**Product:** a driverless electric patrol van with a dock for a camera drone on its roof

**Who needs it and why**
- Security teams on campuses, industrial estates and in parks want longer rounds without more staff.
- The van patrols, shows notices and sends its drone where it cannot drive.

**Targets**
- 100 vans a year; a middle-priced product, so cost counts, but not above safety.
- At most 4.0 m long, 1.5 m wide when driving and 3.0 m high, also while the dock moves.
- At most 1,000 kg without payload; 300 kg of equipment inside.
- 25 km/h; 60 km on a charge at that speed.
- Start and park on a 15% slope, fully laden.
- Turn between kerbs 10 m apart.
- Stop from full speed within 8 m on a dry road.
- Stop if anything touches the front with 200 N.
- Anyone beside the van, or a remote guard, can stop it. It also stops safely if its main supply fails.
- Zoom and thermal views reach any bearing within 4 s.
- A public display of at least 45 inches on one side.

**Drone**
- A bought quadcopter: 1.6 kg, 420 mm across its motors.
- It may land 60 mm off in any direction and must still charge.
- The dock opens within 10 s and protects the drone from rain and heat.

**Environment**
- Outdoors all year, −10 to +40 °C, with rain, road spray and speed humps.

**Must fit**
- Car wheels with four studs on a 100 mm circle and a 57 mm bore.
- Charging plugs to GB/T 20234.2.

**Maker**
- A small builder of special vehicles, which buys its electronics and drive units.
- Tooling must pay back over a few hundred vans, so large press tools are out.
- Two people assemble a van by hand, with a lift.

**Design reasoning**

## What the van has to carry

Fully laden it weighs 900 + 300 = 1,200 kg, the first figure being an estimate. I put 650 kg of that on the rear axle. A speed hump counts as a 3 g blow.

On a 15% slope the pull is 1,200 × 9.81 × 0.148 + 140 N of rolling drag = 1.9 kN. At the 270 mm tyre radius that is 510 N m.

## Layout: heavy things low, drone on top

| Choice | Taken | Rejected, and why |
|---|---|---|
| Structure | Welded tube frame, separate bonded box | Moulded one-piece body: large moulds for 100 vans a year |
| Battery | Drawer between the axles | On the box floor: 128 kg lies 300 mm higher, lifts the centre of gravity 32 mm and takes load space |
| Drive | One motor on a rigid rear axle, 10:1 | Two direct hub motors: their parking brakes must hold 235 N m each, instead of one that holds 47 N m |
| Dock cover | Two lids, hinged at the sides | One lid: its edge swings up to 2.90 m, and it stands as a tall wall beside the landing drone |
| Drone centring | Sloped funnels under the feet | Powered bars: more motors in the rain |

Wheelbase is 1,900 mm and track 1,120 mm.

## Frame and suspension

Two 80 × 40 × 3 mm rails carry everything. Take 1,000 kg of sprung mass at 3 g, spread between the axles. Each rail then sees 14.7 kN × 1.9 m / 8 = 3.5 kN m, or 260 MPa. S235 would yield; S355 holds one such blow. Fatigue at the welds and bolt holes has to be worked out. The battery bay below stiffens the middle further.

In front, double wishbones hold cast knuckles. The dampers move 0.62 of the wheel, so a 49 N/mm spring gives 19 N/mm at the wheel. At the rear, an A-frame on one ball joint takes driving and braking forces, and a Panhard rod takes side forces. The rod acts ahead of the axle, so it sees 740/520 of the side force: 5.1 kN at the point of tipping, against a 20 kN joint.

## What each drive must give

| Axis | Needed | Available |
|---|---|---|
| Rear wheels | 510 N m | 700 peak, 270 rated |
| Parking brake, at the motor | 1.75 kN × 0.27 m / 10 = 47 N m | 70 N m |
| Steering rack at full lock | 0.8 × 2.7 kN × 71 mm = 153 N m a wheel; over arms of 80 and 123 mm, 3.2 kN | 5 kN |
| Dock lid, open | about 6 kg × 9.81 × 0.21 m = 12 N m | 750 N × 48 mm = 36 N m |
| Camera pan | 1 N m allowed for seals and wind | 2 N m |
| Camera tilt | under 0.52 kg × 9.81 × 42 mm = 0.2 N m | 2 N m |

The axle is rated for 800 kg and each tyre for 412 kg.

The service brake pushes a 19 mm master cylinder with 2.5 kN, which gives 88 bar. With 34 mm pistons and pad friction of 0.4, and reducers in the rear lines, the four wheels brake with about 6.6 kN, or 5.5 m/s². From 6.9 m/s that takes 4.4 m, plus 2.1 m while the plunger moves.

## Landing and sheltering the drone

The funnels are 40 mm deep at 28°, so they reach 40 / tan 28° = 75 mm out from their floors. The lids close only when the charging pad senses the drone. Each actuator runs 122 mm at 22 mm/s: 5.6 s. A cooler circulates the drone's air separately from the outside air that its fans draw through.

## A front that feels a touch

The whole bumper floats on four pins ahead of a contact edge. Springs hold it forward with 4 × 18 = 72 N; the edge needs 50 N and the side stays about 16 N. With friction it trips near 150 N.

## Pieces for 100 vans a year

| Family | Material | Process, and what it asks |
|---|---|---|
| Frame, wishbones, A-frame | S355 tube and plate | Sawn or laser-cut, welded; square cuts and simple mitres |
| Skirt supports | S235 tube, 30 × 30 × 2 | Sawn, welded |
| Knuckles | Ductile iron | Sand-cast, milled; flat back, 1.5° draft |
| Stub axles, hubs | 42CrMo4, C45 | Turned |
| Walls, roof, door | 1 mm 5052 skins on 23 mm foam | Cut flat, bonded |
| Box edges | 6063-T6 | One extruded section for posts and rails |
| Nose, bumpers, skirts, fairing, lids, deck | 3 mm ABS | Thermoformed; draft and generous radii |
| Corner caps, sensor pods | PA12 | Powder-printed; no tool |
| Drawer, cabinet | S235 sheet | Laser-cut, folded |
| Dock walls, plinth | 5052 sheet | Laser-cut, folded |
| Camera head's housing | 6061-T6 | Milled |

ABS grows more than steel. Between its outer upper screws, 1,174 mm apart, the middle skirt gains 1,174 × 78 × 10⁻⁶ × 40 K = 3.7 mm. Its 13 mm holes round 8 mm collars leave 5 mm, used up at 55 K. If the black skirt gets hotter in the sun, which has to be measured, the holes must grow.

Axle, motor, rack, dampers, brakes, battery, computers, sensors, display and drone are bought.

## Power, cables and stopping

A 72 V, 15 kWh pack feeds the inverter and a 24 V converter. Battery leads run left of the van's middle and most signals right of it. The motor's leads hang in a free loop between frame and axle, and brake hoses do the same at the wheels. A slip ring feeds the camera head.

A button at the rear, one on each flank of the nose, the wireless stop and the bumper open one loop. The traction contactor drops, the service brake stops the van, then the spring brake closes. A 24 V backup battery keeps steering, brakes and driving computer alive if the main supply fails.

## Building and servicing

Weld and coat the frame, hang the suspension, then fit battery and cabinet. The box is built aside, lowered onto rubber pads and held by eight M10 bolts. Upper nose, mast and lower nose follow, then bumpers and skirts, the dock and the rear door. The battery drawer slides out through a side hatch onto a lift table. A handle under the van's tail cuts off the 72 V without tools; only the leads from the pack to its breaker stay live.

## Check against the brief

| Target | Verdict |
|---|---|
| Length 4.0 m | Met: 3.60 m with the long end of the camera head turned forward |
| Width 1.5 m | Met straight ahead: 1.36 m over sensor pods. About 1.49 m over the tyres at full lock, to be measured; if it's over 1.5 m, the rack needs nearer stops |
| Height 3.0 m | Met: 2.73 m as the lids swing |
| 1,000 kg | To be weighed; estimate 900 kg |
| 300 kg payload | Met for axle (650 of 800 kg) and tyres (325 of 412 kg) with its centre mid-box, for the rails but for fatigue; stacked against the rear door it could overload the axle, so load-measuring bolts hold the tops of both rear dampers with their springs, and the driving computer keeps the van parked above 800 kg on the axle or 412 kg on a tyre. See also the front springs below |
| 25 km/h | Met: 246 rpm at the wheels; the motor's 7.5 kW at 28 N m allow 256 |
| 60 km | To be tested: 4.4 kWh for driving and 7.2 kWh for equipment, of 15 kWh; the rest must cover cold and ageing |
| 15% slope | Met: 510 of 700 N m; parked, 47 of 70 N m |
| 10 m between kerbs | To be tested; about 8.7 m |
| Stop in 8 m | To be tested; about 6.5 m |
| 200 N touch | Missed above the bumper, where nothing senses contact; at the bumper to be tested, about 150 N. The nose needs contact mats that trip below 200 N and open the bumper's loop; how to cover the lenses and the camera head has to be worked out. The model below has neither these mats nor the tail camera that the rear view needs, and can't be released without them |
| Stop by people, or on supply failure | Met for people beside the van: each flank of the nose has a stop button 880 mm up, as the rear one lies 3.2 m further back. Wireless stop and backup supply to be tested |
| Any bearing in 4 s | Missed to the rear: half a turn at 60°/s takes 3 s, but the light bar blocks about 70° of the view behind, and the shut dock stands taller still. A second zoom and thermal camera at the tail must cover that view. Its place clear of the door and of the dock's warm outlet air, its pan drive and a sixth port on the Ethernet switch have to be worked out. |
| 45-inch display | Met: 52 inches |
| Drone 60 mm off | To be tested; funnels reach 75 mm |
| Dock open in 10 s | Met: 5.6 s |
| Weather | Missed for charging below 0 °C, which harms LiFePO4 cells: the pack needs a heater, which isn't in the model yet. The shut dock's heat in the sun has to be worked out; the rest is to be tested |
| Wheel and charging interfaces | Met: four studs on 100 mm, 57 mm pilot; GB/T 20234.2 inlet |
| Two people and a lift | To be tried, once box and axle are weighed |
| Cost | Not costed; price and tooling payback have to be worked out |

These weak spots stay open:
- **Tipping.** There is no anti-roll bar. With the centre of gravity near 1.0 m, the van tips at 560 / 1,000 = 0.56 g, sooner as the body rolls, so I set the controller to hold bends to about 0.2 g. A tilt test must confirm the limit.
- **Front springs.** Full payload adds about 0.57 kN a front wheel, which asks 30 mm of travel. The buffers touch after 16 mm, so the laden front rides on them. It needs stiffer springs.
- **Bumper stroke.** Its 17 mm cannot absorb a stop from speed. The sensors must brake first, 6.5 m ahead at full speed; that isn't shown yet.
- **Long climbs.** Rated torque covers only about a 7% slope; steeper ones use the peak rating, whose time limit the motor's maker must give.
- **Slow patrols.** Equipment draws up to 3 kW, so the battery lasts about 5 h even at a standstill. The buyer must say if that's enough.
- **Lid stall.** A lasting stall would drive the lid board into thermal shutdown. Its program must cut the motor first.
- **Head clearance.** The panning head's screws pass less than 4 mm above the nose. Ice could jam them, so the mast post must be longer.

design.py (build123d, millimetres) builds the pieces and their assembly, and ends with product, the parts list, where each made piece names the folder of its shop programs. Its other words: bodies: what moves as one, the first standing still; joins: how the copies of a body hold; joints: a tree, each at 0 in the pose drawn; stops: copies that meet at the end of a range; loops: pins that close a linkage; couples: gears, screws, belts and cables; rolls: how it runs on the floor; springs: their two ends; cables: drawn only; order: each copy with the way it comes from, and how far; show: about six seconds of the product at work; along: threaded on before the wire is fixed; carries: the load of its use; yearly: how many are made in a year; spec: the ratings, loads, sizes and flows of such a product; drives: what moves each axis. Part 1 of 7:

FILE: design.py
"""Driverless patrol van with a roof drone dock. +x is the van's left, +y its rear; the front axle lies at y = 0."""
import re
from functools import cache, partial
from math import acos, atan2, cos, degrees, hypot, pi, radians, sin, tan

from build123d import *


# ---- Main sizes
TYRE_D, TYRE_W = 540, 160
AXLE_Z = TYRE_D / 2
WHEELBASE, TRACK = 1900, 1120
HALF = 650  # half the width over the box and the skirts
BOX_FRONT, BOX_REAR, DECK, ROOF = -395, 2725, 620, 1920
SKIN, DRAFT = 3, 3  # wall and draft of the thermoformed panels

# ---- Frame
RAIL_X, RAIL_W, RAIL_H, RAIL_WALL, RAIL_TOP = 350, 40, 80, 3, 600
RAIL_FRONT, RAIL_REAR = -580, 2697
RAIL_LOW, RAIL_Z, RAIL_IN, RAIL_OUT = RAIL_TOP - RAIL_H, RAIL_TOP - RAIL_H / 2, RAIL_X - RAIL_W / 2, RAIL_X + RAIL_W / 2
BAY_Y, BAY_LOW, BAY_TUBE = (500, 1500), 200, 40
BAY_MID = sum(BAY_Y) / 2
CROSS_Y = (*BAY_Y, 2220)
RIGGER, RIGGER_WALL, RIGGER_Z, SILL_Z = 30, 2, 595, 215
RIGGER_Y = (-400, *BAY_Y, 2200, 2600)
GUARD, GUARD_X, GUARD_PITCH = (236, 316), 496, 160
CARRIER_X = HALF - SKIN - RIGGER / 2
CARRIERS = {"front": (-470, -270, (-442, -300)), "middle": (440, 1712, (523, 776, 1239, 1485, 1697)), "rear": (2122, 2620, (2139, 2447)), "sill": (440, 1540, (560, 1440))}  # from, to, screws
BEARER_Y = [-300 + 650 * k for k in range(5)] + [2635]  # the last one carries the door's sill and the rear wall posts
BODY_BOLT_Y, SILL_RIVET, SILL_RIVET_X, SILL_RIVET_PITCH = BEARER_Y[:2] + BEARER_Y[3:5], 6.4, 606, 32
CRUSH_D, CRUSH_WALL, CRUSH_HOLE = 16, 2.5, 16.25  # sleeves that keep a bolt from crushing a tube or a panel
RUNNER, RUNNER_WALL, RUNNER_HALF, DRAWER_Z, DRAWER_T, DRAWER_HALF, DRAWER_PLAY = 50, 4, 635, 360, 2.5, 500, 5
BATTERY, BATTERY_BOLTS = (800, 890, 145), (830, 900)

# ---- Front axle
KINGPIN_X, BALL_RISE, STUD_RISE, EAR = 500, 105, 25, 15
CASTER_LEAD, KINGPIN_LEAN = 7, 22  # the lower ball leads the axle, the upper one trails it and lies further in: caster 3.8 deg, inclination 6 deg, scrub 43
BALL_D, SOCKET_D, LUG_T, LUG_REACH, LUG_PITCH = 28, 42, 12, 42, 30
TAPER_D, TAPER = 16, 1 / 8  # seat of all ball studs: automotive taper 1 : 8
SHIM = 1  # nominal; shims of 0.2 to 2 are picked to fill each welded and coated fork
ARM_T, PIVOT_D, PIVOT_TUBE, BUSH_D, BUSH_L = {"lower": 12, "upper": 8}, 20, 35, 25, 25
LOWER_PIVOT = (220, AXLE_Z - BALL_RISE + (LUG_T + ARM_T["lower"]) / 2)
UPPER_PIVOT = (280, AXLE_Z + BALL_RISE - (LUG_T + ARM_T["upper"]) / 2)
BULKHEAD_Y, BULKHEAD_T, BRACE_X, PIVOT_L, PIVOT_BORE = 120, 8, 200, 230, 23
STEER_ARM, ACKERMANN = 120, 50
RACK_Y, RACK_Z, RACK_HALF, RACK_TRAVEL, RACK_BOLT = 75, AXLE_Z - EAR / 2 - STUD_RISE, 215, 64, 90
RACK_CASE = RACK_HALF - 24 - RACK_TRAVEL  # the rack's ball housings stop against it
TAB_T, TAB_RISE, EYE_W = 6, 31, 20
TAB_GAP = EYE_W + 2 * SHIM
DAMPER_FOOT, DAMPER_TOP = (395, LOWER_PIVOT[1] + ARM_T["lower"] / 2 + TAB_RISE), (RAIL_X, RAIL_LOW - TAB_RISE)
DAMPER_L = hypot(DAMPER_FOOT[0] - DAMPER_TOP[0], DAMPER_FOOT[1] - DAMPER_TOP[1])
SPRING_D, SPRING_WIRE, SPRING_COILS, SPRING_FREE, SPRING_FITTED, SPRING_SEAT = 76, 10.5, 9, 265, 210, 42  # 49 N a mm: 2.7 kN as fitted, 440 N at full droop
DAMPER_DROOP, PISTON_AT, PISTON_T, SPRING_PILOT = 46, 95, 10, (27, 8)
BUFFER_D, BUFFER_L, DROOP_SPACER = 40, {"front": 44, "rear": 30}, 14  # the dampers' stops
WHEEL_TRAVEL = 50
# Along a wheel's axis, outward from the kingpin
WEB_IN, WEB_OUT, SPOT, FLANGE_IN, FLANGE_OUT, WHEEL_FACE, WHEEL_T, PILOT_END = 20, 40, 1.5, 78, 90, 95, 4, 105
HUB_BEARING, HUB_BEARING_AT = (30, 60, 37), 47
STUD_CIRCLE, PILOT_D, CAP_D = 100, 57, 50  # wheel face 4 x 100, pilot 57
CALIPER_BOLTS = [(-62, -45), (-62, 45)]
CAST_STOCK, CAST_DRAFT, GATE_FLAT = 2, 1.5, -76

# ---- Rear axle and brake
A_PIVOT, A_PAD_X, A_PAD_Y, A_BOLT, A_PLATE_T = (0, 1160, 280), 230, WHEELBASE - 45, 42, 10
A_TUBE_Z = A_PIVOT[2] + LUG_T / 2 - BAY_TUBE / 2
A_TUBE_START, A_TUBE_END = Vector(35, 1245, A_TUBE_Z), Vector(A_PAD_X, A_PAD_Y - A_PLATE_T, A_TUBE_Z)
PANHARD_X, PANHARD_Y, PANHARD_Z = (-RAIL_X, 150), 1680, 350
REAR_DAMPER_Y = WHEELBASE - 85
GEAR_RISE, GEAR_RADII = 15, (80, 24, 54, 18)  # crown wheel, its pinion, layshaft wheel, motor pinion: 10 : 1
BRAKE_AT, BRAKE_SPAN, BRAKE_T, BRAKE_BOLT, BRAKE_STROKE, FILLER_X = (0, 425, 555), 100, 5, 22, 30, 145
HOSE_D, PIPE_D, HOSE_TAB, HOSE_TAB_T = 10, 4.75, 55, 3
HOSE_AT = {"front": (310, -BULKHEAD_Y - BULKHEAD_T - HOSE_TAB, 485), "rear": (RAIL_OUT + HOSE_TAB, 1700, RAIL_Z - 20)}  # where pipe and hose meet

# ---- Box
LEG, LEG_T, PANEL, FACING = 60, 3, 25, 1
HOLLOW = LEG_T + PANEL
BOX_L, BOX_H, BOX_Y, BOX_Z = BOX_REAR - BOX_FRONT, ROOF - DECK, (BOX_FRONT + BOX_REAR) / 2, (DECK + ROOF) / 2
INNER = HALF - HOLLOW
FLOOR_BEARER_W, BEARER_W, BEARER_H, BEARER_WALL, FLOOR_T = 80, 50, 25, 3, 12
FLOOR_Z = DECK + HOLLOW + FLOOR_T
CAP_L, CAP_H, CAP_T, CAP_SCREWS = 225, 72, 2, (100, 205)
POST_RIVET, POST_RIVET_BACK, POST_RIVET_Z = 4.8, 44, 1720
DISPLAY, DISPLAY_AT, DISPLAY_DEEP, VESA = (1175, 760), (862, 1269), 60, 400
FLASHER, FLASHER_AT, FLASHER_PITCH = (210, 88), ((-205, 1780), (2520, 1786)), 160
BAR_Y, BAR_HALF, BAR_DEEP, BAR_FOOT = 255, 600, 250, 460
BAR_PAD, BAR_PAD_T, BAR_PAD_HOLE = (38, 95), 4, 34  # half sizes of a foot, and of the pad that lifts it over what rain stands between the rails
DOOR, DOOR_FRAME, DOOR_HINGE_Z, DOOR_SWING, LOCK_X, DOOR_STOP = 1170, 30, 400, 100, 515, (50, 30, 3)
DOOR_STAY_AT, STAY_REACH, STAY_CHANNEL = (-290, 2450, 1745), 33, (300, 48)  # x on the door, y on the wall, z
TRAY, TRAY_Y, TRAY_T, TRAY_FEET, TRAY_AISLE, MOUNT_H = (1080, 600), 25, 2, ((1020, 480), (500, 0)), (-120, 60), 43
VENT, VENT_X, VENT_Z = 125, (-200, 0, 200), {"front": -380, "door": 380}
FLOOR_GLAND, WALL_GLAND, ROOF_GLAND = (250, 430), (-400, 1560), (170, 2435)
CABINET, CABINET_Y, CABINET_T = (620, 320, 170), 2490, 2
CABINET_LIP, CABINET_LIP_IN = 25, 20  # keep the floor straight under the seals of door and gland plate
BOARD, BOARD_HOLES, STANDOFF = (100, 70, 1.6), (90, 60), 12
BOARD_PLUGS = {"supply": (-31, 26), "stop": (-13, 26), "CAN": (7, 26), "fans": (28, 26), "A": (-20, -27), "B": (20, -27)}

# ---- Nose and bumper
NOSE_Y, NOSE_R, NOSE_LEAN, NOSE_REAR, NOSE_LOW, SEAM_Z, SEAM = -730, 2400, 1.8, BOX_FRONT - 2.5, 632, 1311, 4
CAP_FRONT, CAP_TOP, NOSE_EDGE, NOSE_CORNER, NOSE_COVE = -715, 1924, 13, 40, 5
NOSE_JOINT, NOSE_STEP, NOSE_STEP_R = 30, 2, 25  # the joint behind the front panel is a formed step
NOSE_BAND_Z, NOSE_BAND_LEAN = 672, 0.25
NOSE_SCREW_Y, NOSE_SCREW_Z = -445, (691, 982, 1266, 1331, 1622)
POCKET_AT, POCKET_DEEP = (386, 1640), 34
BUMPER_Y, BAND_Y, BUMPER_REAR, BUMPER_TOP, BUMPER_LOW = -785, -762, -491, 631, 262
PLATE, PLATE_Z = (515, 118), 418
EDGE_DEEP, BUMPER_GAP, GUIDE_D = 27, 6, 10  # the bumper floats on four pins in front of the contact edge
BUMPER_LAP = 11  # its flanks stand so far outside the nose's, and slide over the skirts for the edge's whole stroke of 17
PRELOAD_D, PRELOAD_WIRE, PRELOAD_COILS, PRELOAD_FREE = 15, 1.2, 4.5, 37  # 1.8 N a mm
SKIRT_DEEP, SKIRT_TOP, SKIRT_EDGE, ARCH_LIP, ARCH_SLOPE = 30, 618, 8, 18, 20
HATCH, HATCH_AT, HATCH_SCREWS, HATCH_SCREW_Z = (1004, 204), (1005, 454), (-480, 0, 480), 75
TAIL_Y, TAIL_Z, TAIL_H = RAIL_REAR + SKIN, 560, 116

# ---- Mast
MAST_Y, SHELF_Z, SHELF_T, SHELF_W = -672, 1855, 6, 520
SHELF_LOW, GUSSET_X = 1550, 36
HEAD_X, HEAD_HALF, HEAD_LOW, HEAD_H, HEAD_WALL, HEAD_BASE = (-75, 150), 80, 1933, 92, 5, 6
TILT_Y, TILT_Z, WINDOW_AT, WINDOW_D = -38, 46, (105, 46), 50
POST_D, POST_GEAR_D, POST_BORE, POST_BOLTS = 48, 28, 14, 34
PAN_BEARING, PAN_BOSS_Z, PAN_LIP = (25, 37, 7), 68, 2
PAN_SEAT, PAN_SPACER = PAN_BEARING[1] - 0.02, HEAD_H - PAN_LIP - PAN_BOSS_Z - 2 * PAN_BEARING[2]  # N7
SLIP_PIN = (0, -23)  # keeps the slip ring's case turning with the head
MODULE, TEETH, GEAR_W, GEAR_H, GEAR_Z, BACKLASH = 2, 24, 8, 16, 3, 0.1
PAN_MOTOR_Z, WORM_HOLES = 26, [(x, y) for x in (-35, 13) for y in (-15, 15)]
HEAD_ROOF, HEAD_BOSS, GEAR_HUBS, HEAD_CORNERS, SLIP_LEAD_Z, ZOOM_LEAD = 10, 54, (40, 24), (4, 14), 22, (45, 73)
SEAT_H, LIDAR_BOLTS = 22, 80
SEAT_NECK, SEAT_PIN, SEAT_PIN_Z, WORM_SHAFT, BASE_BUSHES = 6, 3, 11, 32, (32, 10)

# ---- Dock
DOCK_Y, DOCK_HALF, DOCK_T = 2435, (250, 285), 2
ROOF_RAIL_X, ROOF_RAIL, ROOF_RAIL_FRONT, SLOT_WALL = 570, 40, 1748, 4
DOCK_FEET = (400, 390)
DOCK_BEAM_Y = (DOCK_Y - DOCK_FEET[1] / 2, DOCK_Y + DOCK_FEET[1] / 2)
DOCK_Z = ROOF - LEG_T + ROOF_RAIL + MOUNT_H
WALL_LOW, WALL_TOP, PAD_Z, HUMP_Z = 140, 405, 483, 535  # above the dock's floor
HUMP_BACK, BOSS_HALF, LID_GAP = (106, -202), 38, 4
RIB_Y, RIB_T, DECK_POST = 150, 3, 40
DUCT_D, DUCT_BORE, DUCT_PITCH = 50, 46, 170
FAN, FAN_T, FAN_HOLES, FAN_DUCT_GAP, FAN_DUCT_LAP, FAN_DUCT_TRIM = 120, 25, 105, 1, 8, 5
LID_HINGE, LID_SWING, LID_HALF, LID_H, LID_OUT, LID_LEAN, LID_EDGE = (270, 205), 80, 308, 444, 66, 6, 28
LID_BAND, LID_DRAFT = 80, 1.1  # along the split line the ends are trimmed parallel, to stand on
LID_POSE = {"left": LID_SWING, "right": 70}
LID_LUG, RAM_FOOT, SHOULDER = (5, 110), (35, 335), (10, 40)
FORK, CHEEK_T, PIN_HOLE = 33.5, 3, 10.1  # every pin runs through both cheeks of a fork
FORK_OUT = FORK / 2 + CHEEK_T
FAIRING_Y, FAIRING_HALF, FAIRING_SCREWS = (420, 1742), 612, (1157, 1535)
FUNNEL_DEEP, FUNNEL_FLOOR, FUNNEL_SLOPE, REAR_FEET = 40, 7, 28, (64, 92)  # a funnel for each foot slides the drone home from 75 off in any direction
DRONE_AT, DRONE_BANK_AXIS, DRONE_BANK, DRONE_PARK = (-130, 2490, 2870), (8, 5, 2), 30, (0, 2455, DOCK_Z + PAD_Z - FUNNEL_DEEP)
GLIDE = (Vector(DRONE_AT) - Vector(DRONE_PARK)).length
ROTOR_XY, ROTOR_Z, ROTOR_R = 148, (80, 93), 120

STEEL, S355, ALU, SHEET_ALU, PROFILE = "mild steel S235", "structural steel S355", "aluminium 6061-T6", "aluminium 5052-H32", "aluminium 6063-T6"
WHITE, BLACK, SLATE, SILVER = "#f1f2f0 paint", "#121417 paint", "#3d4856 paint", "#d9dbdc paint"
LEFT, RIGHT, AFT, FORE, UP, DOWN = (1, 0, 0), (-1, 0, 0), (0, 1, 0), (0, -1, 0), (0, 0, 1), (0, 0, -1)
SIDES = {"left": 1, "right": -1}
PITCH = {3: 0.5, 4: 0.7, 5: 0.8, 6: 1, 8: 1.25, 10: 1.5, 12: 1.75, 16: 2, 20: 1.5, 22: 1.5}
CLEAR = {3: 3.4, 4: 4.5, 5: 5.5, 6: 6.6, 8: 9, 10: 11, 12: 12.5}
RIVET_HOLE, TRIM_HOLE, WIDE_WASHER_T = {5: 7.1, 6: 9.1}, 7, 2
LIMITER, SHELL_HOLE, LONG_SHELL_HOLE = (8, 20, 1), 10, 13  # collar, flange and its thickness; over 40 K the middle skirt grows 3.7, and has 5 of play
CUT, KEEP, HOME = Mode.SUBTRACT, Mode.INTERSECT, Location()


# ======== Features that many pieces share ========
def at(origin, z=UP, x=None):
    """A place whose z axis points along z."""
    z = Vector(z).normalized()
    x = Vector(x or (AFT if abs(z.X) > 0.9 else LEFT))
    return Location(Plane(origin, x - z * x.dot(z), z))


def grid(place, dx, dy):
    """The corners of a rectangle about a place; two places if one side is 0."""
    return [place * Pos(x, y) for x in sorted({-dx / 2, dx / 2}) for y in sorted({-dy / 2, dy / 2})]


def ring(place, d, count=4, start=45):
    return [place * Rot(0, 0, start + 360 * k / count) * Pos(d / 2, 0) for k in range(count)]


def behind(place, depth):
    """The place on the far side of a wall, looking the other way."""
    return place * Pos(0, 0, -depth) * Rot(180, 0, 0)


def block(xs, ys, zs, r=0, mode=Mode.ADD, on=HOME):
    """A block between limits (one number: either side of 0), its upright edges rounded."""
    (x0, x1), (y0, y1), (z0, z1) = (v if isinstance(v, tuple) else (-v, v) for v in (xs, ys, zs))
    prism([(x0, y0), (x1, y0), (x1, y1), (x0, y1)], z0, z1, r, mode, on)


def rounded(corners, r=0):
    """A sketch of a polygon; a corner's third number is its own radius."""
    with BuildSketch() as sketch:
        with BuildLine():
            Polyline(*[c[:2] for c in corners], close=True)
        make_face()
        for corner in corners:
            if radius := corner[2] if len(corner) > 2 else r:
                fillet(sketch.vertices().sort_by_distance((*corner[:2], 0))[0], radius)
    return sketch.sketch


def grown(sketch, amount):
    with BuildSketch() as bigger:
        add(sketch)
        if amount:
            offset(amount=amount)
    return bigger.sketch


def prism(corners, z0, z1, r=0, mode=Mode.ADD, on=HOME):
    extrude(on * Pos(0, 0, z0) * rounded(corners, r), z1 - z0, dir=Plane(on).z_dir, mode=mode)


def mirrored(corners):
    """An outline from its half at +x."""
    return [*corners, *[(-c[0], *c[1:]) for c in corners[::-1] if c[0]]]


def rod(d, z0, z1, *places, mode=Mode.ADD):
    with Locations(*[place * Pos(0, 0, (z0 + z1) / 2) for place in places or [HOME]]):
        Cylinder(d / 2, abs(z1 - z0), mode=mode)


def holes(d, depth, places):
    """Holes that go in against the z axis of each place."""
    rod(d, -depth, 0.5, *places, mode=CUT)


def turned(profile, r=0, mode=Mode.ADD, on=HOME):
    """A revolved profile of (radius, z)."""
    revolve(on * Rot(90, 0, 0) * rounded(profile, r), Axis(on.position, Plane(on).z_dir), mode=mode)


def ball(d, centre=(0, 0, 0), mode=Mode.ADD):
    with Locations(centre):
        Sphere(d / 2, mode=mode)


def hexagon(flats, z0, z1, mode=Mode.ADD, on=HOME):
    prism([(flats / 3**0.5 * cos(k * pi / 3), flats / 3**0.5 * sin(k * pi / 3)) for k in range(6)], z0, z1, mode=mode, on=on)


def tube(w, h, wall, z0, z1, on=HOME):
    """A length of rectangular hollow section."""
    block(w / 2, h / 2, (z0, z1), wall + 1, on=on)
    block(w / 2 - wall, h / 2 - wall, (z0, z1), 1, CUT, on)


def folded(path, t, z0, z1, on=HOME):
    """A bent strip: one face follows the path, the metal lies to its left, the inside radius is 1.5 t."""
    points = [Vector(p) for p in path]
    sides = [(b - a).normalized().rotate(Axis.Z, 90) for a, b in zip(points, points[1:])]
    near, far = [], []
    for p, a, b in zip(points, sides[:1] + sides, sides + sides[-1:]):
        q, turn = p + (a + b) * (t / (1 + a.dot(b))), a.cross(b).Z
        radii = (0, 0) if abs(turn) < 1e-6 else (2.5 * t, 1.5 * t) if turn > 0 else (1.5 * t, 2.5 * t)
        near.append((p.X, p.Y, radii[0]))
        far.append((q.X, q.Y, radii[1]))
    prism(near + far[::-1], z0, z1, on=on)


def facet(point, normal):
    return Plane(point, z_dir=normal)


def flipped(plane):
    """The same facet on the other side of the van."""
    return facet(*[(-v.X, v.Y, v.Z) for v in (plane.origin, plane.z_dir)])


def paired(*planes):
    return [*planes, *[flipped(p) for p in planes if abs(p.z_dir.X) > 1e-6]]


def spot(plane, x=None, y=None, z=None, side=1):
    """The place on a facet with two given coordinates: z points out of it, x lies level."""
    given = Vector(x or 0, y or 0, z or 0)
    free = Vector(x is None, y is None, z is None)
    p, n = given + free * ((plane.origin - given).dot(plane.z_dir) / free.dot(plane.z_dir)), plane.z_dir
    return at((side * p.X, p.Y, p.Z), (side * n.X, n.Y, n.Z), (-n.Y, side * n.X, 0))


def lump(facets, r, inset, stock=None):
    """The body behind the facets with all edges rounded to r, made smaller all round by inset."""
    with BuildPart() as body:
        add(stock) if stock else Box(8000, 8000, 8000)
        for plane in facets:
            split(bisect_by=plane.offset(-r), keep=Keep.BOTTOM)
        offset(amount=r - inset, kind=Kind.ARC)
    return body.part


ALONG_X, ALONG_Y = at((0, 0, 0), LEFT), at((0, 0, 0), FORE)  # sketches in (y, z) and in (x, z); the second rises toward -y
LEAN = tan(radians(DRAFT))

# ======== The parts list: pieces, copies, joins and steps ========
PIECES, AT, BODIES, JOINS = {}, {}, {"frame": []}, []
ORDER, JOINTS, LOOPS, COUPLES, SPRINGS, DRIVES, STOPS = [], [], [], [], [], [], []


def listed(entry):
    def register(make):
        folder = make.__name__.removeprefix("make_")
        name = re.sub(r"\bm(?=\d)", "M", folder.replace("_", " ").capitalize())
        PIECES[name] = entry if "bought" in entry else {"folder": folder, **entry}
        return cache(make)
    return register


def made(material, finish, **more):
    return listed({"material": material, "finish": finish, **more})


def bought(name, material, finish, grams, **more):
    return listed({"bought": name, "material": material, "finish": finish, "grams": grams, **more})


def standard(name, **more):
    return listed({"bought": name, **more})


def threads(d, depth, places, male=False, pitch=None):
    return [{"male": male, "d": d, "pitch": pitch or PITCH[d], "from": list(p.position), "to": list((p * Pos(0, 0, -depth)).position)} for p in places]


def put(name, *places, body="frame"):
    """Places copies of a piece on a body, and gives their names."""
    first = len(AT.setdefault(name, []))
    AT[name] += places or [HOME]
    copies = [f"{name}-{k + 1}" for k in range(first, len(AT[name]))]
    BODIES.setdefault(body, []).extend(copies)
    return copies


def join(how, copies, others):
    JOINS.extend([a, b, how] for a in copies for b in others)
    return copies


def step(copies, way=UP, travel=150):
    return [{"put": copies, "from": list(way), "travel": travel}]


def fit(name, places, body="frame", travel=60, how=None, to=()):
    """Steps for copies that each come in along their own z axis."""
    ways = {}
    for place, copy in zip(places, join(how, put(name, *places, body=body), to)):
        ways.setdefault(tuple(round(v, 6) for v in Plane(place).z_dir), []).append(copy)
    return [s for way, copies in ways.items() for s in step(copies, way, travel)]


def group(name, steps, *path):
    """Steps for what is built aside and then brought in; the path runs from its place outward."""
    return [{"group": name, "steps": steps}, {"put": ["@" + name], "path": [list(move) for move in path]}]


def joint(name, kind, on, moves, where, axis, limits=None, **more):
    JOINTS.append({"name": name, "type": kind, "on": on, "moves": moves, "at": list(where), "axis": list(axis), **({"range": limits} if limits else {}), **more})


# ======== Standard parts; screws in tapped metal and set screws get threadlocker ========
FLATS = {5: 10, 6: 10, 8: 13, 10: 16, 12: 18, 16: 24, 20: 30, 22: 27}


def hex_bolt(d, length):
    with BuildPart() as part:
        hexagon(FLATS[d], 0, 0.63 * d)
        rod(d, -length, 0)
    return part.part


def button_screw(d, length):
    with BuildPart() as part:
        turned([(0, -length), (d / 2, -length), (d / 2, 0), (0.9 * d, 0), (0.9 * d, 0.1 * d), (0.7 * d, 0.38 * d), (0.4 * d, 0.55 * d), (0, 0.55 * d)])
        hexagon(0.6 * d, 0.2 * d, d, CUT)
    return part.part


def tapping_screw(d, length):
    with BuildPart() as part:
        turned([(0, -length), (0.1 * d, -length), (d / 2, 0.8 * d - length), (d / 2, 0), (0.95 * d, 0), (0.95 * d, 0.48 * d), (0.62 * d, 0.83 * d), (0, 0.83 * d)])
    return part.part


def nut(d, height):
    with BuildPart() as part:
        hexagon(FLATS[d], 0, height)
        rod(d, 0, height, mode=CUT)
    return part.part


def sleeve(bore, outside, length):
    with BuildPart() as part:
        rod(outside, 0, length)
        rod(bore, 0, length, mode=CUT)
    return part.part


def rivet_nut(d, wall=3):
    """As set in its wall; its shallow countersunk lip is left out"""
    r = RIVET_HOLE[d] / 2
    with BuildPart() as part:
        turned([(r - 0.7, 0), (r, 0), (r, -wall), (r + 1.2, -wall), (r + 1.2, -wall - 1.5), (r, -wall - 1.5), (r, -2 * d - 1), (d / 2, -2 * d - 1), (d / 2, -5), (r - 0.7, -5)])
    return part.part


@bought("flush blind rivet nut M5, knurled, grip 0.5 to 2.5", "steel", "zinc steel", 2, set=True, threads=threads(5, 6, [Pos(0, 0, -5)]))
def make_tray_nut():
    return rivet_nut(5, TRAY_T)


@bought("flush blind rivet nut M5, knurled, grip 1.5 to 3.5", "steel", "zinc steel", 2, set=True, threads=threads(5, 6, [Pos(0, 0, -5)]))
def make_rivet_nut_m5():
    return rivet_nut(5)


@bought("flush blind rivet nut M6, knurled, grip 1.5 to 3.5", "steel", "zinc steel", 4, set=True, threads=threads(6, 8, [Pos(0, 0, -5)]))
def make_rivet_nut_m6():
    return rivet_nut(6)


def rivet_nuts(d, places, under, wall, body="frame"):
    """Steps that set rivet nuts in a wall that lies some way under the screws' heads."""
    return fit(f"Rivet nut M{d}", [p * Pos(0, 0, -under) for p in places], body, 20, "stake", wall)


@standard("ISO7089 M6")
def make_washer_m6():
    return sleeve(6.4, 12, 1.6)


def crush_sleeve(length):
    return sleeve(CRUSH_D - 2 * CRUSH_WALL, CRUSH_D, length)


def sleeved_holes(d, depth, places):
    """Holes through a tube: the near wall lets a sleeve in, the far wall bears it."""
    holes(d, depth, places)
    holes(CRUSH_HOLE, depth / 2, places)


def other_hand(shape, plane=Plane.YZ):
    with BuildPart() as part:
        add(shape)
        mirror(about=plane, mode=Mode.REPLACE)
    return part.part


@standard("ISO4017 M6x20")
def make_bolt_m6x20():
    return hex_bolt(6, 20)


@standard("ISO4017 M6x50")
def make_bolt_m6x50():
    return hex_bolt(6, 50)


@standard("ISO4017 M8x45")
def make_bolt_m8x45():
    return hex_bolt(8, 45)


@standard("ISO4017 M8x70")
def make_bolt_m8x70():
    return hex_bolt(8, 70)


@standard("ISO4017 M8x150")
def make_bolt_m8x150():
    return hex_bolt(8, 150)


@standard("ISO4017 M10x12")
def make_bolt_m10x12():
    return hex_bolt(10, 12)


@standard("ISO4017 M10x16")
def make_bolt_m10x16():
    return hex_bolt(10, 16)


@standard("ISO4017 M10x20")
def make_bolt_m10x20():
    return hex_bolt(10, 20)


@standard("ISO4017 M10x25")
def make_bolt_m10x25():
    return hex_bolt(10, 25)


@standard("ISO4017 M10x30")
def make_bolt_m10x30():
    return hex_bolt(10, 30)


@standard("ISO4017 M10x160")
def make_bolt_m10x160():
    return hex_bolt(10, 160)


@standard("ISO4017 M12x25")
def make_bolt_m12x25():
    return hex_bolt(12, 25)


@standard("ISO4017 M12x30")
def make_bolt_m12x30():
    return hex_bolt(12, 30)


@standard("ISO4017 M12x55")
def make_bolt_m12x55():
    return hex_bolt(12, 55)


@standard("ISO7040 M6")
def make_lock_nut_m6():
    return nut(6, 7)


@standard("ISO7040 M8")
def make_lock_nut_m8():
    return nut(8, 9.2)


@standard("ISO7040 M10")
def make_lock_nut_m10():
    return nut(10, 11.4)


@standard("ISO7040 M12")
def make_lock_nut_m12():
    return nut(12, 14.4)


@standard("ISO7380 M3x8")
def make_screw_m3x8():
    return button_screw(3, 8)


@standard("ISO7380 M4x8")
def make_screw_m4x8():
    return button_screw(4, 8)


@standard("ISO7380 M4x10")
def make_screw_m4x10():
    return button_screw(4, 10)


@standard("ISO7380 M4x12")
def make_screw_m4x12():
    return button_screw(4, 12)


@standard("ISO7380 M4x30")
def make_screw_m4x30():
    return button_screw(4, 30)


@standard("ISO7380 M4x40")
def make_screw_m4x40():
    return button_screw(4, 40)


@standard("ISO7380 M5x10")
def make_screw_m5x10():
    return button_screw(5, 10)


@standard("ISO7380 M5x12")
def make_screw_m5x12():
    return button_screw(5, 12)


@standard("ISO7380 M5x16")
def make_screw_m5x16():
    return button_screw(5, 16)


@standard("ISO7380 M5x25")
def make_screw_m5x25():
    return button_screw(5, 25)


@standard("ISO7380 M5x30")
def make_screw_m5x30():
    return button_screw(5, 30)


@standard("ISO7380 M6x10")
def make_screw_m6x10():
    return button_screw(6, 10)


@standard("ISO7380 M6x16")
def make_screw_m6x16():
    return button_screw(6, 16)


@standard("ISO7380 M6x20")
def make_screw_m6x20():
    return button_screw(6, 20)


@standard("ISO7380 M6x25")
def make_screw_m6x25():
    return button_screw(6, 25)


@standard("ISO7380 M8x16")
def make_screw_m8x16():
    return button_screw(8, 16)


@standard("ISO7380 M8x25")
def make_screw_m8x25():
    return button_screw(8, 25)


@standard("TAPPING 4.8x13")
def make_panel_screw():
    return tapping_screw(4.8, 13)


@standard("TAPPING 4.2x9.5")
def make_small_panel_screw():
    return tapping_screw(4.2, 9.5)


@standard("TAPPING 4.2x13")
def make_cabinet_screw():
    return tapping_screw(4.2, 13)


@standard("INSERT M4x8")
def make_pod_insert():
    with BuildPart() as part:
        rod(5, -8, 0)
        rod(4, -8, 0, mode=CUT)
    return part.part


@standard("ISO7380 M5x16", finish=WHITE)
def make_nose_screw():
    return button_screw(5, 16)


@standard("ISO7089 M10")
def make_washer_m10():
    return sleeve(10.5, 20, 2)


@bought("large washer M10, ISO 7093", "steel", "zinc steel", 12)
def make_body_washer():
    return sleeve(10.5, 30, 2.5)


@bought("large washer M8, ISO 7093", "steel", "zinc steel", 6)
def make_wide_washer():
    return sleeve(8.4, 24, WIDE_WASHER_T)


@bought("flanged compression limiter 5.2 x 8 x 3, flange 20 x 1, stainless", "stainless steel", "blackened steel", 3)
def make_shell_limiter():
    """The screw tightens on its collar, which is as long as the shell is thick; the shell slides under the flange as it grows with heat."""
    collar, flange, t = LIMITER
    with BuildPart() as part:
        turned([(2.6, -SKIN), (collar / 2, -SKIN), (collar / 2, 0), (flange / 2, 0), (flange / 2, t), (2.6, t)])
    return part.part


def fasten_shell(screw, places):
    return fit("Shell limiter", places) + fit(screw, [p * Pos(0, 0, LIMITER[2]) for p in places])


def on_washers(name, places, travel=60):
    """Steps for M8 nuts or bolts that bear on thin aluminium."""
    return fit("Wide washer", places) + fit(name, [p * Pos(0, 0, WIDE_WASHER_T) for p in places], travel=travel)


@standard("STANDOFF M3x12")
def make_standoff():
    return sleeve(3, 4.2, STANDOFF)


@standard("ISO4026 M4x8")
def make_set_screw():
    with BuildPart() as part:
        rod(4, -8, 0)
    return part.part


# ======== Frame: MIG-welded tube and plate, powder-coated as one ========
CABINET_BOLTS = grid(at((0, CABINET_Y, RAIL_LOW), DOWN), 2 * RAIL_X, 220)
END_BOLTS = grid(at((0, -RAIL_W / 2, 0), FORE), 300, 0)
PIVOT_BEAM_Y = A_PIVOT[1] - 60
BRAKE_BOLTS = [p for s in (1, -1) for p in grid(at((s * BRAKE_SPAN / 2, 0, 0), (s, 0, 0)), 0, 2 * BRAKE_BOLT)]


@made(S355, BLACK)
def make_rail():
    with BuildPart() as part:
        tube(RAIL_W, RAIL_H, RAIL_WALL, -RAIL_REAR, -RAIL_FRONT, ALONG_Y)
        sleeved_holes(CLEAR[10], RAIL_H, [Pos(0, y, RAIL_H / 2) for y in BODY_BOLT_Y])
        holes(RIVET_HOLE[6], RAIL_WALL, [at((0, p.position.Y, -RAIL_H / 2), DOWN) for p in CABINET_BOLTS[:2]])
    return part.part


@made(S355, BLACK)
def make_cross_member():
    with BuildPart() as part:
        tube(RAIL_W, RAIL_H, RAIL_WALL, -RAIL_IN, RAIL_IN, ALONG_X)
    return part.part


@made(S355, BLACK)
def make_end_member():
    with BuildPart() as part:
        add(make_cross_member())
        holes(RIVET_HOLE[6], RAIL_WALL, END_BOLTS)
    return part.part


def bay_tube(length):
    with BuildPart() as part:
        tube(BAY_TUBE, BAY_TUBE, RAIL_WALL, 0, length)
    return part.part


@made(S355, BLACK)
def make_bay_post():
    return bay_tube(RAIL_LOW - BAY_LOW - BAY_TUBE)


@made(S355, BLACK)
def make_bay_rail():
    return bay_tube(BAY_Y[1] - BAY_Y[0] + BAY_TUBE)


@made(S355, BLACK)
def make_bay_beam():
    return bay_tube(2 * RAIL_IN)


@made(S355, BLACK)
def make_axle_brace():
    """Leads a front wheel's braking force from the bulkheads into the battery bay."""
    return bay_tube(BAY_Y[0] - BAY_TUBE / 2 - BULKHEAD_Y - BULKHEAD_T)


@made(STEEL, BLACK)
def make_drawer_runner():
    """Reaches to both hatches, where a lift table takes the drawer over."""
    with BuildPart() as part:
        t = RUNNER_WALL
        prism([(0, 0), (RUNNER, 0), (RUNNER, t), (t, t), (t, RUNNER), (0, RUNNER)], -RUNNER_HALF, RUNNER_HALF, on=ALONG_X)
        holes(CLEAR[8], t, grid(Pos(0, (BAY_Y[1] - BAY_Y[0] - BAY_TUBE - BATTERY_BOLTS[1]) / 2, t), BATTERY_BOLTS[0], 0))
    return part.part


@made(STEEL, BLACK)
def make_outrigger():
    with BuildPart() as part:
        tube(RIGGER, RIGGER, RIGGER_WALL, 0, CARRIER_X + RIGGER / 3 - RAIL_OUT)
        holes(3.8, RIGGER, grid(at((RIGGER / 2, 0, GUARD_X - RAIL_OUT), LEFT), 0, GUARD_PITCH))
    return part.part


@made(STEEL, BLACK)
def make_sill_arm():
    with BuildPart() as part:
        tube(RIGGER, RIGGER, RIGGER_WALL, 0, CARRIER_X - RIGGER / 2 - RAIL_OUT)
    return part.part


def skirt_carrier(which):
    start, end, screws = CARRIERS[which]
    with BuildPart() as part:
        tube(RIGGER, RIGGER, RIGGER_WALL, 0, end - start)
        holes(3.8, RIGGER_WALL, [at((RIGGER / 2, 0, y - start), LEFT) for y in screws])
    return part.part


@made(STEEL, BLACK)
def make_front_carrier():
    return skirt_carrier("front")


@made(STEEL, BLACK)
def make_middle_carrier():
    return skirt_carrier("middle")


@made(STEEL, BLACK)
def make_rear_carrier():
    return skirt_carrier("rear")


@made(STEEL, BLACK)
def make_sill_carrier():
    return skirt_carrier("sill")


@made(S355, BLACK)
def make_axle_bulkhead():
    (x0, z0), (x1, z1) = LOWER_PIVOT, UPPER_PIVOT
    with BuildPart() as part:
        prism(mirrored([(x0 - 75, RACK_Z - 20, 30), (x0 - 20, z0 - 23, 15), (x0 + 25, z0 - 23, 15), (x0 + 25, z0 + 40, 30), (x1 + 25, z1 - 25, 30), (x1 + 25, z1 + 55, 30), (RAIL_OUT, RAIL_LOW - 20, 10), (RAIL_OUT, RAIL_LOW), (RAIL_IN, RAIL_LOW), (RAIL_IN, RAIL_TOP)]), 0, BULKHEAD_T)
        block(235, (330, 545), (0, BULKHEAD_T), 40, CUT)
        holes(CLEAR[12], BULKHEAD_T, [Pos(s * x, z, BULKHEAD_T) for x, z in (LOWER_PIVOT, UPPER_PIVOT) for s in (1, -1)])
        holes(CLEAR[10], BULKHEAD_T, grid(Pos(0, RACK_Z, BULKHEAD_T), 2 * RACK_BOLT, 0))
    return part.part


def taper_seat(place):
    """The hole for a ball stud, wide at the place."""
    turned([(0, 1), ((TAPER_D + TAPER) / 2, 1), ((TAPER_D - (EAR + 1) * TAPER) / 2, -EAR - 1), (0, -EAR - 1)], mode=CUT, on=place)


def lug(width, rise, back, t):
    """A plate about its hole; its welded edge lies rise away, at -y."""
    prism(mirrored([(width / 2, -rise), (back, back, back - 2)]), 0, t)


@made(S355, BLACK)
def make_damper_tab():
    with BuildPart() as part:
        lug(40, TAB_RISE, 16, TAB_T)
        holes(CLEAR[12], TAB_T, [Pos(0, 0, TAB_T)])
    return part.part


@made(S355, BLACK)
def make_pivot_bracket():
    with BuildPart() as part:
        lug(110, A_PIVOT[1] - PIVOT_BEAM_Y + BAY_TUBE / 2 - 6, 26, EAR)
        taper_seat(Pos(0, 0, EAR))
    return part.part


@made(S355, BLACK)
def make_panhard_bracket():
    with BuildPart() as part:
        rise = RAIL_LOW - PANHARD_Z
        prism([(-24, -24, 20), (24, -24, 20), (70, rise, 20), (70, rise + 60, 5), (RAIL_W / 2, rise + 60), (RAIL_W / 2, rise), (-24, rise)], 0, EAR)
        taper_seat(Pos(0, 0, EAR))
    return part.part


@made(STEEL, BLACK)
def make_brake_bracket():
    back, half = BAY_Y[0] - RAIL_W / 2 - BRAKE_AT[1], BRAKE_SPAN / 2
    with BuildPart() as part:
        folded([(half, -28), (half, back), (-half, back), (-half, -28)], BRAKE_T, -34, 34)
        rod(22, -half, half, ALONG_X, mode=CUT)
        holes(CLEAR[6], BRAKE_T, BRAKE_BOLTS)
    return part.part


@made(STEEL, BLACK)
def make_hose_tab():
    with BuildPart() as part:
        lug(36, HOSE_TAB, 15, HOSE_TAB_T)
        holes(CLEAR[10], HOSE_TAB_T, [Pos(0, 0, HOSE_TAB_T)])
    return part.part


HOSE_TABS = [Pos(s * x, y, z) * Rot(0, 0, 180 if axle == "front" else -90 * s) for axle, (x, y, z) in HOSE_AT.items() for s in SIDES.values()]
UNION_LOW, UNION_TOP = -14, 18


@bought("brake hose bulkhead union M10 x 1", "steel", "zinc steel", 22, threads=threads(10, UNION_TOP, [Pos(0, 0, UNION_TOP)], male=True, pitch=1))
def make_hose_union():
    with BuildPart() as part:
        hexagon(FLATS[10], -6, 0)
        rod(12, UNION_LOW, -6)
        rod(10, 0, UNION_TOP)
        rod(3, UNION_LOW, UNION_TOP, mode=CUT)
    return part.part


@bought("thin nut M10 x 1, ISO 8675", "steel", "zinc steel", 5, threads=threads(10, 5, [Pos(0, 0, 5)], pitch=1))
def make_union_nut():
    return nut(10, 5)


def tab_pair(eye, axis, foot, body="frame"):
    """Two tabs either side of a damper's eye; foot points to their welded edges."""
    place = at(eye, axis, Vector(axis).cross(Vector(foot)))
    return put("Damper tab", place * Pos(0, 0, TAB_GAP / 2), place * Pos(0, 0, -TAB_GAP / 2 - TAB_T), body=body)

def lay_frame():
    cross = put("Cross member", *[Pos(0, y, RAIL_Z) for y in CROSS_Y])
    cross += put("End member", Pos(0, RAIL_FRONT + RAIL_W / 2, RAIL_Z), Pos(0, RAIL_REAR - RAIL_W / 2, RAIL_Z) * Rot(0, 0, 180))
    cross += put("Axle bulkhead", at((0, -BULKHEAD_Y, 0), FORE), at((0, BULKHEAD_Y + BULKHEAD_T, 0), FORE))
    beams = put("Bay beam", *[at((-RAIL_IN, y, BAY_LOW + BAY_TUBE / 2), LEFT) for y in (BAY_Y[0], PIVOT_BEAM_Y)])
    runners = put("Drawer runner", *[Pos(0, y + s * BAY_TUBE / 2, DRAWER_Z - RUNNER_WALL) * Rot(0, 0, 90 - 90 * s) for y, s in zip(BAY_Y, (1, -1))])
    steps = []
    for s in SIDES.values():
        out = (s, 0, 0)
        rail = join("weld", put("Rail", Pos(s * RAIL_X, 0, RAIL_Z)), cross)
        posts = join("weld", put("Bay post", *[Pos(s * RAIL_X, y, BAY_LOW + BAY_TUBE) for y in BAY_Y]), rail)
        low = join("weld", put("Bay rail", at((s * RAIL_X, BAY_Y[0] - BAY_TUBE / 2, BAY_LOW + BAY_TUBE / 2), AFT)), posts + beams)
        JOINS.extend([runner, post, "weld"] for runner, post in zip(runners, posts))
        steps += step(rail, out) + step(posts, out) + step(low, out)
        if s > 0:
            steps += step(cross + beams, RIGHT) + step(runners[:1], AFT) + step(runners[1:], FORE)
        upper = join("weld", put("Outrigger", *[at((s * RAIL_OUT, y, RIGGER_Z - RIGGER), out) for y in RIGGER_Y]), rail)
        lower = join("weld", put("Sill arm", *[at((s * RAIL_OUT, y, SILL_Z), out) for y in BAY_Y]), low)
        steps += step(upper + lower, out)
        for which, riggers, z in (("front", upper[:1], RIGGER_Z), ("middle", upper[1:3], RIGGER_Z), ("rear", upper[3:], RIGGER_Z), ("sill", lower, SILL_Z)):
            steps += step(join("weld", put(f"{which.capitalize()} carrier", at((s * CARRIER_X, CARRIERS[which][0], z), AFT, out)), riggers), out if which == "sill" else UP)
        tabs = tab_pair((s * RAIL_X, 0, DAMPER_TOP[1]), AFT, UP) + tab_pair((s * RAIL_X, REAR_DAMPER_Y, DAMPER_TOP[1]), LEFT, UP)
        steps += step(join("weld", tabs, rail), DOWN) + step(join("weld", put("Bumper stay", Pos(0, 0, RAIL_Z) * Rot(0, 90 - 90 * s, 0)), rail), out)
    steps += step(join("weld", put("Panhard bracket", at((PANHARD_X[0], PANHARD_Y + STUD_RISE + EAR, PANHARD_Z), FORE)), rail), DOWN)
    steps += step(join("weld", put("Inlet bracket"), ["Rear carrier-1"]), DOWN)
    braces = put("Axle brace", *grid(at((0, BULKHEAD_Y + BULKHEAD_T, BAY_LOW + BAY_TUBE / 2), AFT), 2 * BRACE_X, 0))
    steps += step(join("weld", braces, cross[-1:] + beams[:1]), DOWN)
    steps += step(join("weld", put("Pivot bracket", Pos(0, A_PIVOT[1], BAY_LOW + BAY_TUBE)), beams[1:]))
    for place, holder in zip(HOSE_TABS, ("Axle bulkhead-1", "Axle bulkhead-1", "Rail-1", "Rail-2")):
        steps += step(join("weld", put("Hose tab", place), [holder]), Plane(place).y_dir, 60)
    return steps + step(join("weld", put("Brake bracket", Pos(BRAKE_AT)), cross[:1]))


ORDER += lay_frame()

# ======== Ball joints, dampers and springs ========
BALL_JOINT, LINK_JOINT = "suspension ball joint, two-bolt flange, 16 mm stud with 1:8 taper and M12, 25 kN", "angle ball joint, M16 shank, 16 mm stud with 1:8 taper and M12, 20 kN"
DAMPER = "coil-over damper 280 mm, bare stroke 100, spherical eyes 12 mm, with bump and droop stops"
STUD_END = STUD_RISE + EAR + 17
STUD_THREAD = threads(12, 19, [Pos(0, 0, STUD_END)], male=True)
LUG_BOLTS = grid(Pos(-LUG_REACH, 0, LUG_T / 2), 0, LUG_PITCH)


def socket(centre=(0, 0, 0)):
    """The cup of a ball joint, open toward +z."""
    turned([(0, -18), (SOCKET_D / 2 - 7, -18), (SOCKET_D / 2, -11), (SOCKET_D / 2, 7), (0, 7)], on=Pos(centre))
    ball(BALL_D + 0.2, centre, CUT)


def ball_stud():
    """The nut draws the self-holding taper 0.03 tight into its seat; a key in the tip holds the stud until then."""
    grip, r = EAR - 2, TAPER_D / 2 + 0.015
    with BuildPart() as part:
        ball(BALL_D)
        turned([(0, 0), (7.5, 0), (7.5, 16), (r, STUD_RISE - 2), (r, STUD_RISE), (r - grip * TAPER / 2, STUD_RISE + grip), (6, STUD_RISE + grip), (6, STUD_END), (0, STUD_END)])
        hexagon(5, STUD_END - 5, STUD_END, CUT)
    return part.part


@bought("all-metal flanged lock nut M12, class 10, ISO 7044", "steel", "zinc steel", 21, threads=threads(12, 14, [Pos(0, 0, 14)]))
def make_stud_nut():
    with BuildPart() as part:
        add(nut(12, 14))
        add(sleeve(12, 25, 2))
    return part.part


@bought("shim ring DIN 988 12 x 18, 0.2 to 2 thick", "steel", "zinc steel", 1)
def make_fork_shim():
    return sleeve(12.1, 18, SHIM)


def shims(name, middle, width, body="frame"):
    """Steps for a shim on either end of what goes into a fork."""
    return fit(name, [middle * Pos(0, 0, width / 2), behind(middle, width / 2)], body, 10)


@bought(BALL_JOINT, "steel", "blackened steel", 330, threads=threads(10, LUG_T, LUG_BOLTS))
def make_ball_joint_socket():
    with BuildPart() as part:
        prism([(-14, -13), (-14, 13), (-34, 27, 6), (-LUG_REACH - 13, 27, 8), (-LUG_REACH - 13, -27, 8), (-34, -27, 6)], -LUG_T / 2, LUG_T / 2)
        socket()
        holes(10, LUG_T, LUG_BOLTS)
    return part.part


@bought(BALL_JOINT, "steel", "steel", 105, threads=STUD_THREAD)
def make_ball_joint_stud():
    return ball_stud()


LINK_SHANK, LINK_SEAT, JAM_NUT_H = 80, 52, 8  # from the ball to the shank's tip and to the rod's end; two turns of thread stay free behind the nut


@standard("ISO4035 M16")
def make_jam_nut():
    return nut(16, JAM_NUT_H)


@bought(LINK_JOINT, "steel", "blackened steel", 290, threads=threads(16, LINK_SHANK - 40, [at((-LINK_SHANK, 0, 0), RIGHT)], male=True))
def make_link_joint_socket():
    with BuildPart() as part:
        rod(16, -LINK_SHANK, -30, ALONG_X)
        rod(14, -30, -15, ALONG_X)
        hexagon(24, -40, -30, on=ALONG_X)
        socket()
    return part.part


@bought(LINK_JOINT, "steel", "steel", 105, threads=STUD_THREAD)
def make_link_joint_stud():
    return ball_stud()


def damper_eye(z):
    rod(34, -7, 7, at((0, 0, z), LEFT))
    ball(22.2, (0, 0, z), CUT)


@bought(DAMPER, "steel", BLACK, 1250)
def make_damper_tube():
    with BuildPart() as part:
        seat, (pilot, high), stop = SPRING_D / 2 + 1, SPRING_PILOT, PISTON_AT + PISTON_T + DAMPER_DROOP
        turned([(0, 14), (6.5, 14), (6.5, 26), (20, 30), (20, SPRING_SEAT - 5), (seat, SPRING_SEAT - 5), (seat, SPRING_SEAT), (pilot, SPRING_SEAT), (pilot, SPRING_SEAT + high), (20, SPRING_SEAT + high + 2),
                (20, 190), (7.1, 190), (7.1, stop), (15.1, stop), (15.1, 35), (0, 35)])
        damper_eye(0)
    return part.part


@bought(DAMPER, "steel", "chrome", 320)
def make_damper_rod():
    with BuildPart() as part:
        top = SPRING_SEAT + SPRING_FITTED
        turned([(0, PISTON_AT), (15, PISTON_AT), (15, PISTON_AT + PISTON_T), (7, PISTON_AT + PISTON_T), (7, top + 4), (15, top + 4), (15, top + 6), (6.5, top + 7), (6.5, DAMPER_L - 14), (0, DAMPER_L - 14)])
        damper_eye(DAMPER_L)
    return part.part


@bought(DAMPER, "steel", "zinc steel", 130)
def make_spring_retainer():
    """Its spigot lies in the spring and its rim round the rod's head: it leaves by its slot only with the spring drawn 12 shorter."""
    seat, (pilot, high) = SPRING_D / 2 + 1, SPRING_PILOT
    with BuildPart() as part:
        turned([(7.1, -high), (pilot - 1, -high), (pilot, 1 - high), (pilot, 0), (seat, 0), (seat, 4), (21, 4), (19, 7), (15.2, 7), (15.2, 4), (7.1, 4)])
        block((0, SPRING_D), 7.1, 10, mode=CUT)
    return part.part


@bought(DAMPER, "steel", "chrome", 28)
def make_damper_ball():
    with BuildPart() as part:
        ball(22)
        rod(15, -EYE_W / 2, EYE_W / 2)
        rod(12.1, -12, 12, mode=CUT)
    return part.part


def bump_buffer(length):
    """Microcellular polyurethane. It hangs on the rod under the retainer, and the tube's end squeezes it before the tyre can reach the box"""
    r = BUFFER_D / 2
    with BuildPart() as part:
        turned([(7, 0), (r, 0), (r, -0.4 * length), (r - 3, -0.5 * length), (r, -0.6 * length), (r - 3, -length), (7, -length)])
    return part.part


@bought(DAMPER, "rubber PU", "#d9b45a rubber", 22)
def make_front_bump_buffer():
    return bump_buffer(BUFFER_L["front"])


@bought(DAMPER, "rubber PU", "#d9b45a rubber", 15)
def make_rear_bump_buffer():
    return bump_buffer(BUFFER_L["rear"])


@bought(DAMPER, "acetal (POM)", "black plastic", 9)
def make_droop_spacer():
    """On the piston of a front damper: it ends the wheel's droop before the knuckle meets the lower wishbone"""
    return sleeve(14, 28, DROOP_SPACER)


@made("spring steel", "#b3261e paint")
def make_road_spring():
    return sleeve(SPRING_D - 2 * SPRING_WIRE, SPRING_D, SPRING_FITTED)


LOAD_PLUG = 16  # from under the head to the plug's mouth


@bought("load-measuring bolt M12 x 55, 20 kN, with plug and in-line CAN amplifier", "stainless steel", "stainless steel", 70, threads=threads(12, 21, [Pos(0, 0, -TAB_GAP - 2 * TAB_T)], male=True))
def make_load_bolt():
    """Carries a rear damper's top with its spring and buffer: about 12 kN on a 3 g hump with 800 kg on the axle"""
    with BuildPart() as part:
        add(hex_bolt(12, 55))
        rod(8, 7, LOAD_PLUG)
    return part.part


def eye_bolt(eye, axis, body, away, bolt="Bolt M12x55"):
    """A bolt through a damper's eye; away is where its nut comes from."""
    head = at(eye, axis) * Pos(0, 0, TAB_GAP / 2 + TAB_T)
    return fit(bolt, [head], body) + [{"put": put("Lock nut M12", behind(head, TAB_GAP + 2 * TAB_T), body=body), "path": [list(Vector(axis) * -25), list(away)]}]


def coil_over(axle, side, foot, top, axis, carrier, kind):
    """Steps that hang a damper with its spring under the rail; its foot rides on the carrier."""
    name, line = f"{axle} {side}", (Vector(top) - Vector(foot)).normalized()
    place, tube_body, rod_body = at(foot, line, axis), f"{name} damper", f"{name} damper rod"
    unit = put("Damper tube", place, body=tube_body) + put("Damper rod", place, body=rod_body)
    unit += put("Damper ball", at(foot, axis), body=carrier) + put("Damper ball", at(top, axis))
    spring = put("Road spring", place * Pos(0, 0, SPRING_SEAT), body=tube_body)
    SPRINGS.append({"copy": spring[0], "from": [tube_body, list(Vector(foot) + line * SPRING_SEAT)], "to": [rod_body, list(Vector(foot) + line * (SPRING_SEAT + SPRING_FITTED))]})
    joint(f"{name} damper eye", kind, carrier, tube_body, foot, axis)
    joint(f"{name} damper stroke", "slide", tube_body, rod_body, Vector(foot) + line * 150, line)
    LOOPS.append({"between": [rod_body, "frame"], "at": list(top), "axis": list(axis), **({"type": "ball"} if kind == "ball" else {})})
    retainer = put("Spring retainer", place * Pos(0, 0, SPRING_SEAT + SPRING_FITTED), body=rod_body)
    buffer = put(f"{axle.capitalize()} bump buffer", place * Pos(0, 0, SPRING_SEAT + SPRING_FITTED - SPRING_PILOT[1]), body=rod_body)
    spacer = put("Droop spacer", place * Pos(0, 0, PISTON_AT + PISTON_T), body=rod_body) if axle == "front" else []
    drawn_out = {copy: list(line * 20) for copy in unit[1::2] + spacer}
    steps = step(unit + buffer + spacer) + step(spring, line, 300) + [{"put": retainer, "path": [list(line * 10), list(Vector(axis) * -100)], "aside": drawn_out}]
    steps += shims("Fork shim", at(foot, axis), EYE_W, carrier) + shims("Fork shim", at(top, axis), EYE_W)
    return group(f"{name} coil-over", steps, line * -350) + eye_bolt(top, axis, "frame", (top[0], 0, 0) if kind == "hinge" else (0, 250, 0), "Bolt M12x55" if axle == "front" else "Load bolt")


# ======== Wheels and brakes; z runs outward along the axle ========
WHEEL_MID = TRACK / 2 - KINGPIN_X
STUD_TIP, STUD_PITCH = WHEEL_FACE + WHEEL_T + 14, 1.5
NUT_CONE = [(0, -3), (6.8, -3), (9.4, 1.5), (0, 1.5)]
VALVE_AT = at((154, 0, 95.8), (-10, 0, 19))


def stud_ring(z):
    return ring(Pos(0, 0, z), STUD_CIRCLE)


@bought("tubeless tyre 165/65 R13 77T, 412 kg", "rubber", "#1d1d1e rubber", 5900)
def make_tyre():
    r, w = TYRE_D / 2, TYRE_W / 2
    half = [(r, 14), (r - 6, 15), (r - 6, 21), (r, 22), (r, 40), (r - 6, 41), (r - 6, 46), (r, 47), (r - 3, w - 6, 20), (215, w + 2, 60), (183, 64), (181, 57), (163.5, 57), (163.5, 44), (185, 48), (215, w - 7, 30), (r - 15, w - 14, 12)]
    with BuildPart() as part:
        turned([(c[0], WHEEL_MID + c[1], *c[2:]) for c in half] + [(c[0], WHEEL_MID - c[1], *c[2:]) for c in half[::-1]])
        with Locations(*[p for s in (1, -1) for p in ring(Pos(0, 0, WHEEL_MID + s * (w - 10)), TYRE_D - 6, 40, 4.5)]):
            Box(20, 5, 32, mode=CUT)  # shoulder grooves
    return part.part


@bought("steel wheel 13 x 4.5J ET35, 4 x 100, bore 57.1", "steel", "#0d0d0f paint", 5600)
def make_wheel():
    face, top = WHEEL_FACE, WHEEL_FACE + WHEEL_T
    with BuildPart() as part:
        turned([(184, -6), (181, 3), (165, 3), (165, 30), (146, 50), (146, 88), (165, 98), (165, 117), (181, 117), (184, 126), (181, 127), (178, 120), (162, 120), (162, 100), (143, 90),
                (143, 49), (162, 29), (162, 0), (178, 0), (181, -7)])
        turned([(PILOT_D / 2 + 0.1, face), (74, face, 6), (90, 114, 8), (104, 114, 10), (140, 92), (144, 84), (144, 91), (141, 96), (105, 118, 14), (88, 118, 12), (72, top, 3), (PILOT_D / 2 + 0.1, top)])
        holes(14, WHEEL_T, stud_ring(top))
        for seat in stud_ring(top):
            turned(NUT_CONE, mode=CUT, on=seat)
        holes(11.5, 4, [VALVE_AT])
        holes(22, 30, ring(Pos(0, 0, 120), 246, 12, 15))
    return part.part


@bought("hub cap for a 50 mm bore, drawn from 0.8 mm sheet", "steel", "chrome", 35, flexible=True)
def make_hub_cap():
    r = CAP_D / 2
    with BuildPart() as part:
        turned([(r + 0.15, -7), (r + 0.15, 0), (r + 3, 0), (r + 3, 0.8), (r + 0.15, 0.8), (r - 1, 20, 6), (0, 22), (0, 21.2), (r - 1.8, 19.3, 5), (r - 0.65, 0), (r - 0.65, -7)])
    return part.part


@bought("wheel nut M12 x 1.5, 60 deg cone, 19 across flats", "steel", "chrome", 22, threads=threads(12, 15, [Pos(0, 0, 12)], pitch=STUD_PITCH))
def make_wheel_nut():
    with BuildPart() as part:
        turned(NUT_CONE)
        hexagon(19, 1.5, 12)
        rod(12, -3, 12, mode=CUT)
    return part.part


@bought("snap-in tyre valve TR413 with cap, for an 11.5 mm hole", "rubber", "black rubber", 9)
def make_tyre_valve():
    with BuildPart() as part:
        turned([(0, -7), (8, -7), (8, -3.2), (6.4, -3.2), (6.4, 0), (6.5, 0), (6.5, 3), (4, 18), (4, 24), (5, 24), (5, 33), (0, 33)])
    return part.part


@bought("brake disc 230 x 10, 4 x 100", "cast iron", "dark grey steel", 2900)
def make_brake_disc():
    with BuildPart() as part:
        turned([(PILOT_D / 2 + 0.1, FLANGE_OUT), (66, FLANGE_OUT), (66, 56), (115, 56), (115, 66), (71, 66), (71, WHEEL_FACE), (PILOT_D / 2 + 0.1, WHEEL_FACE)])
        holes(13, WHEEL_FACE - FLANGE_OUT, stud_ring(WHEEL_FACE))
    return part.part


HOSE_UNION = at((-104, 0, 6), DOWN)
NECK_IN, NECK_R, NECK_AHEAD = 56, 12, 25
NECK_END = at((-NECK_AHEAD, 0, NECK_IN), RIGHT)
CALIPER_LUGS = [at((x, y, WEB_OUT), DOWN) for x, y in CALIPER_BOLTS]
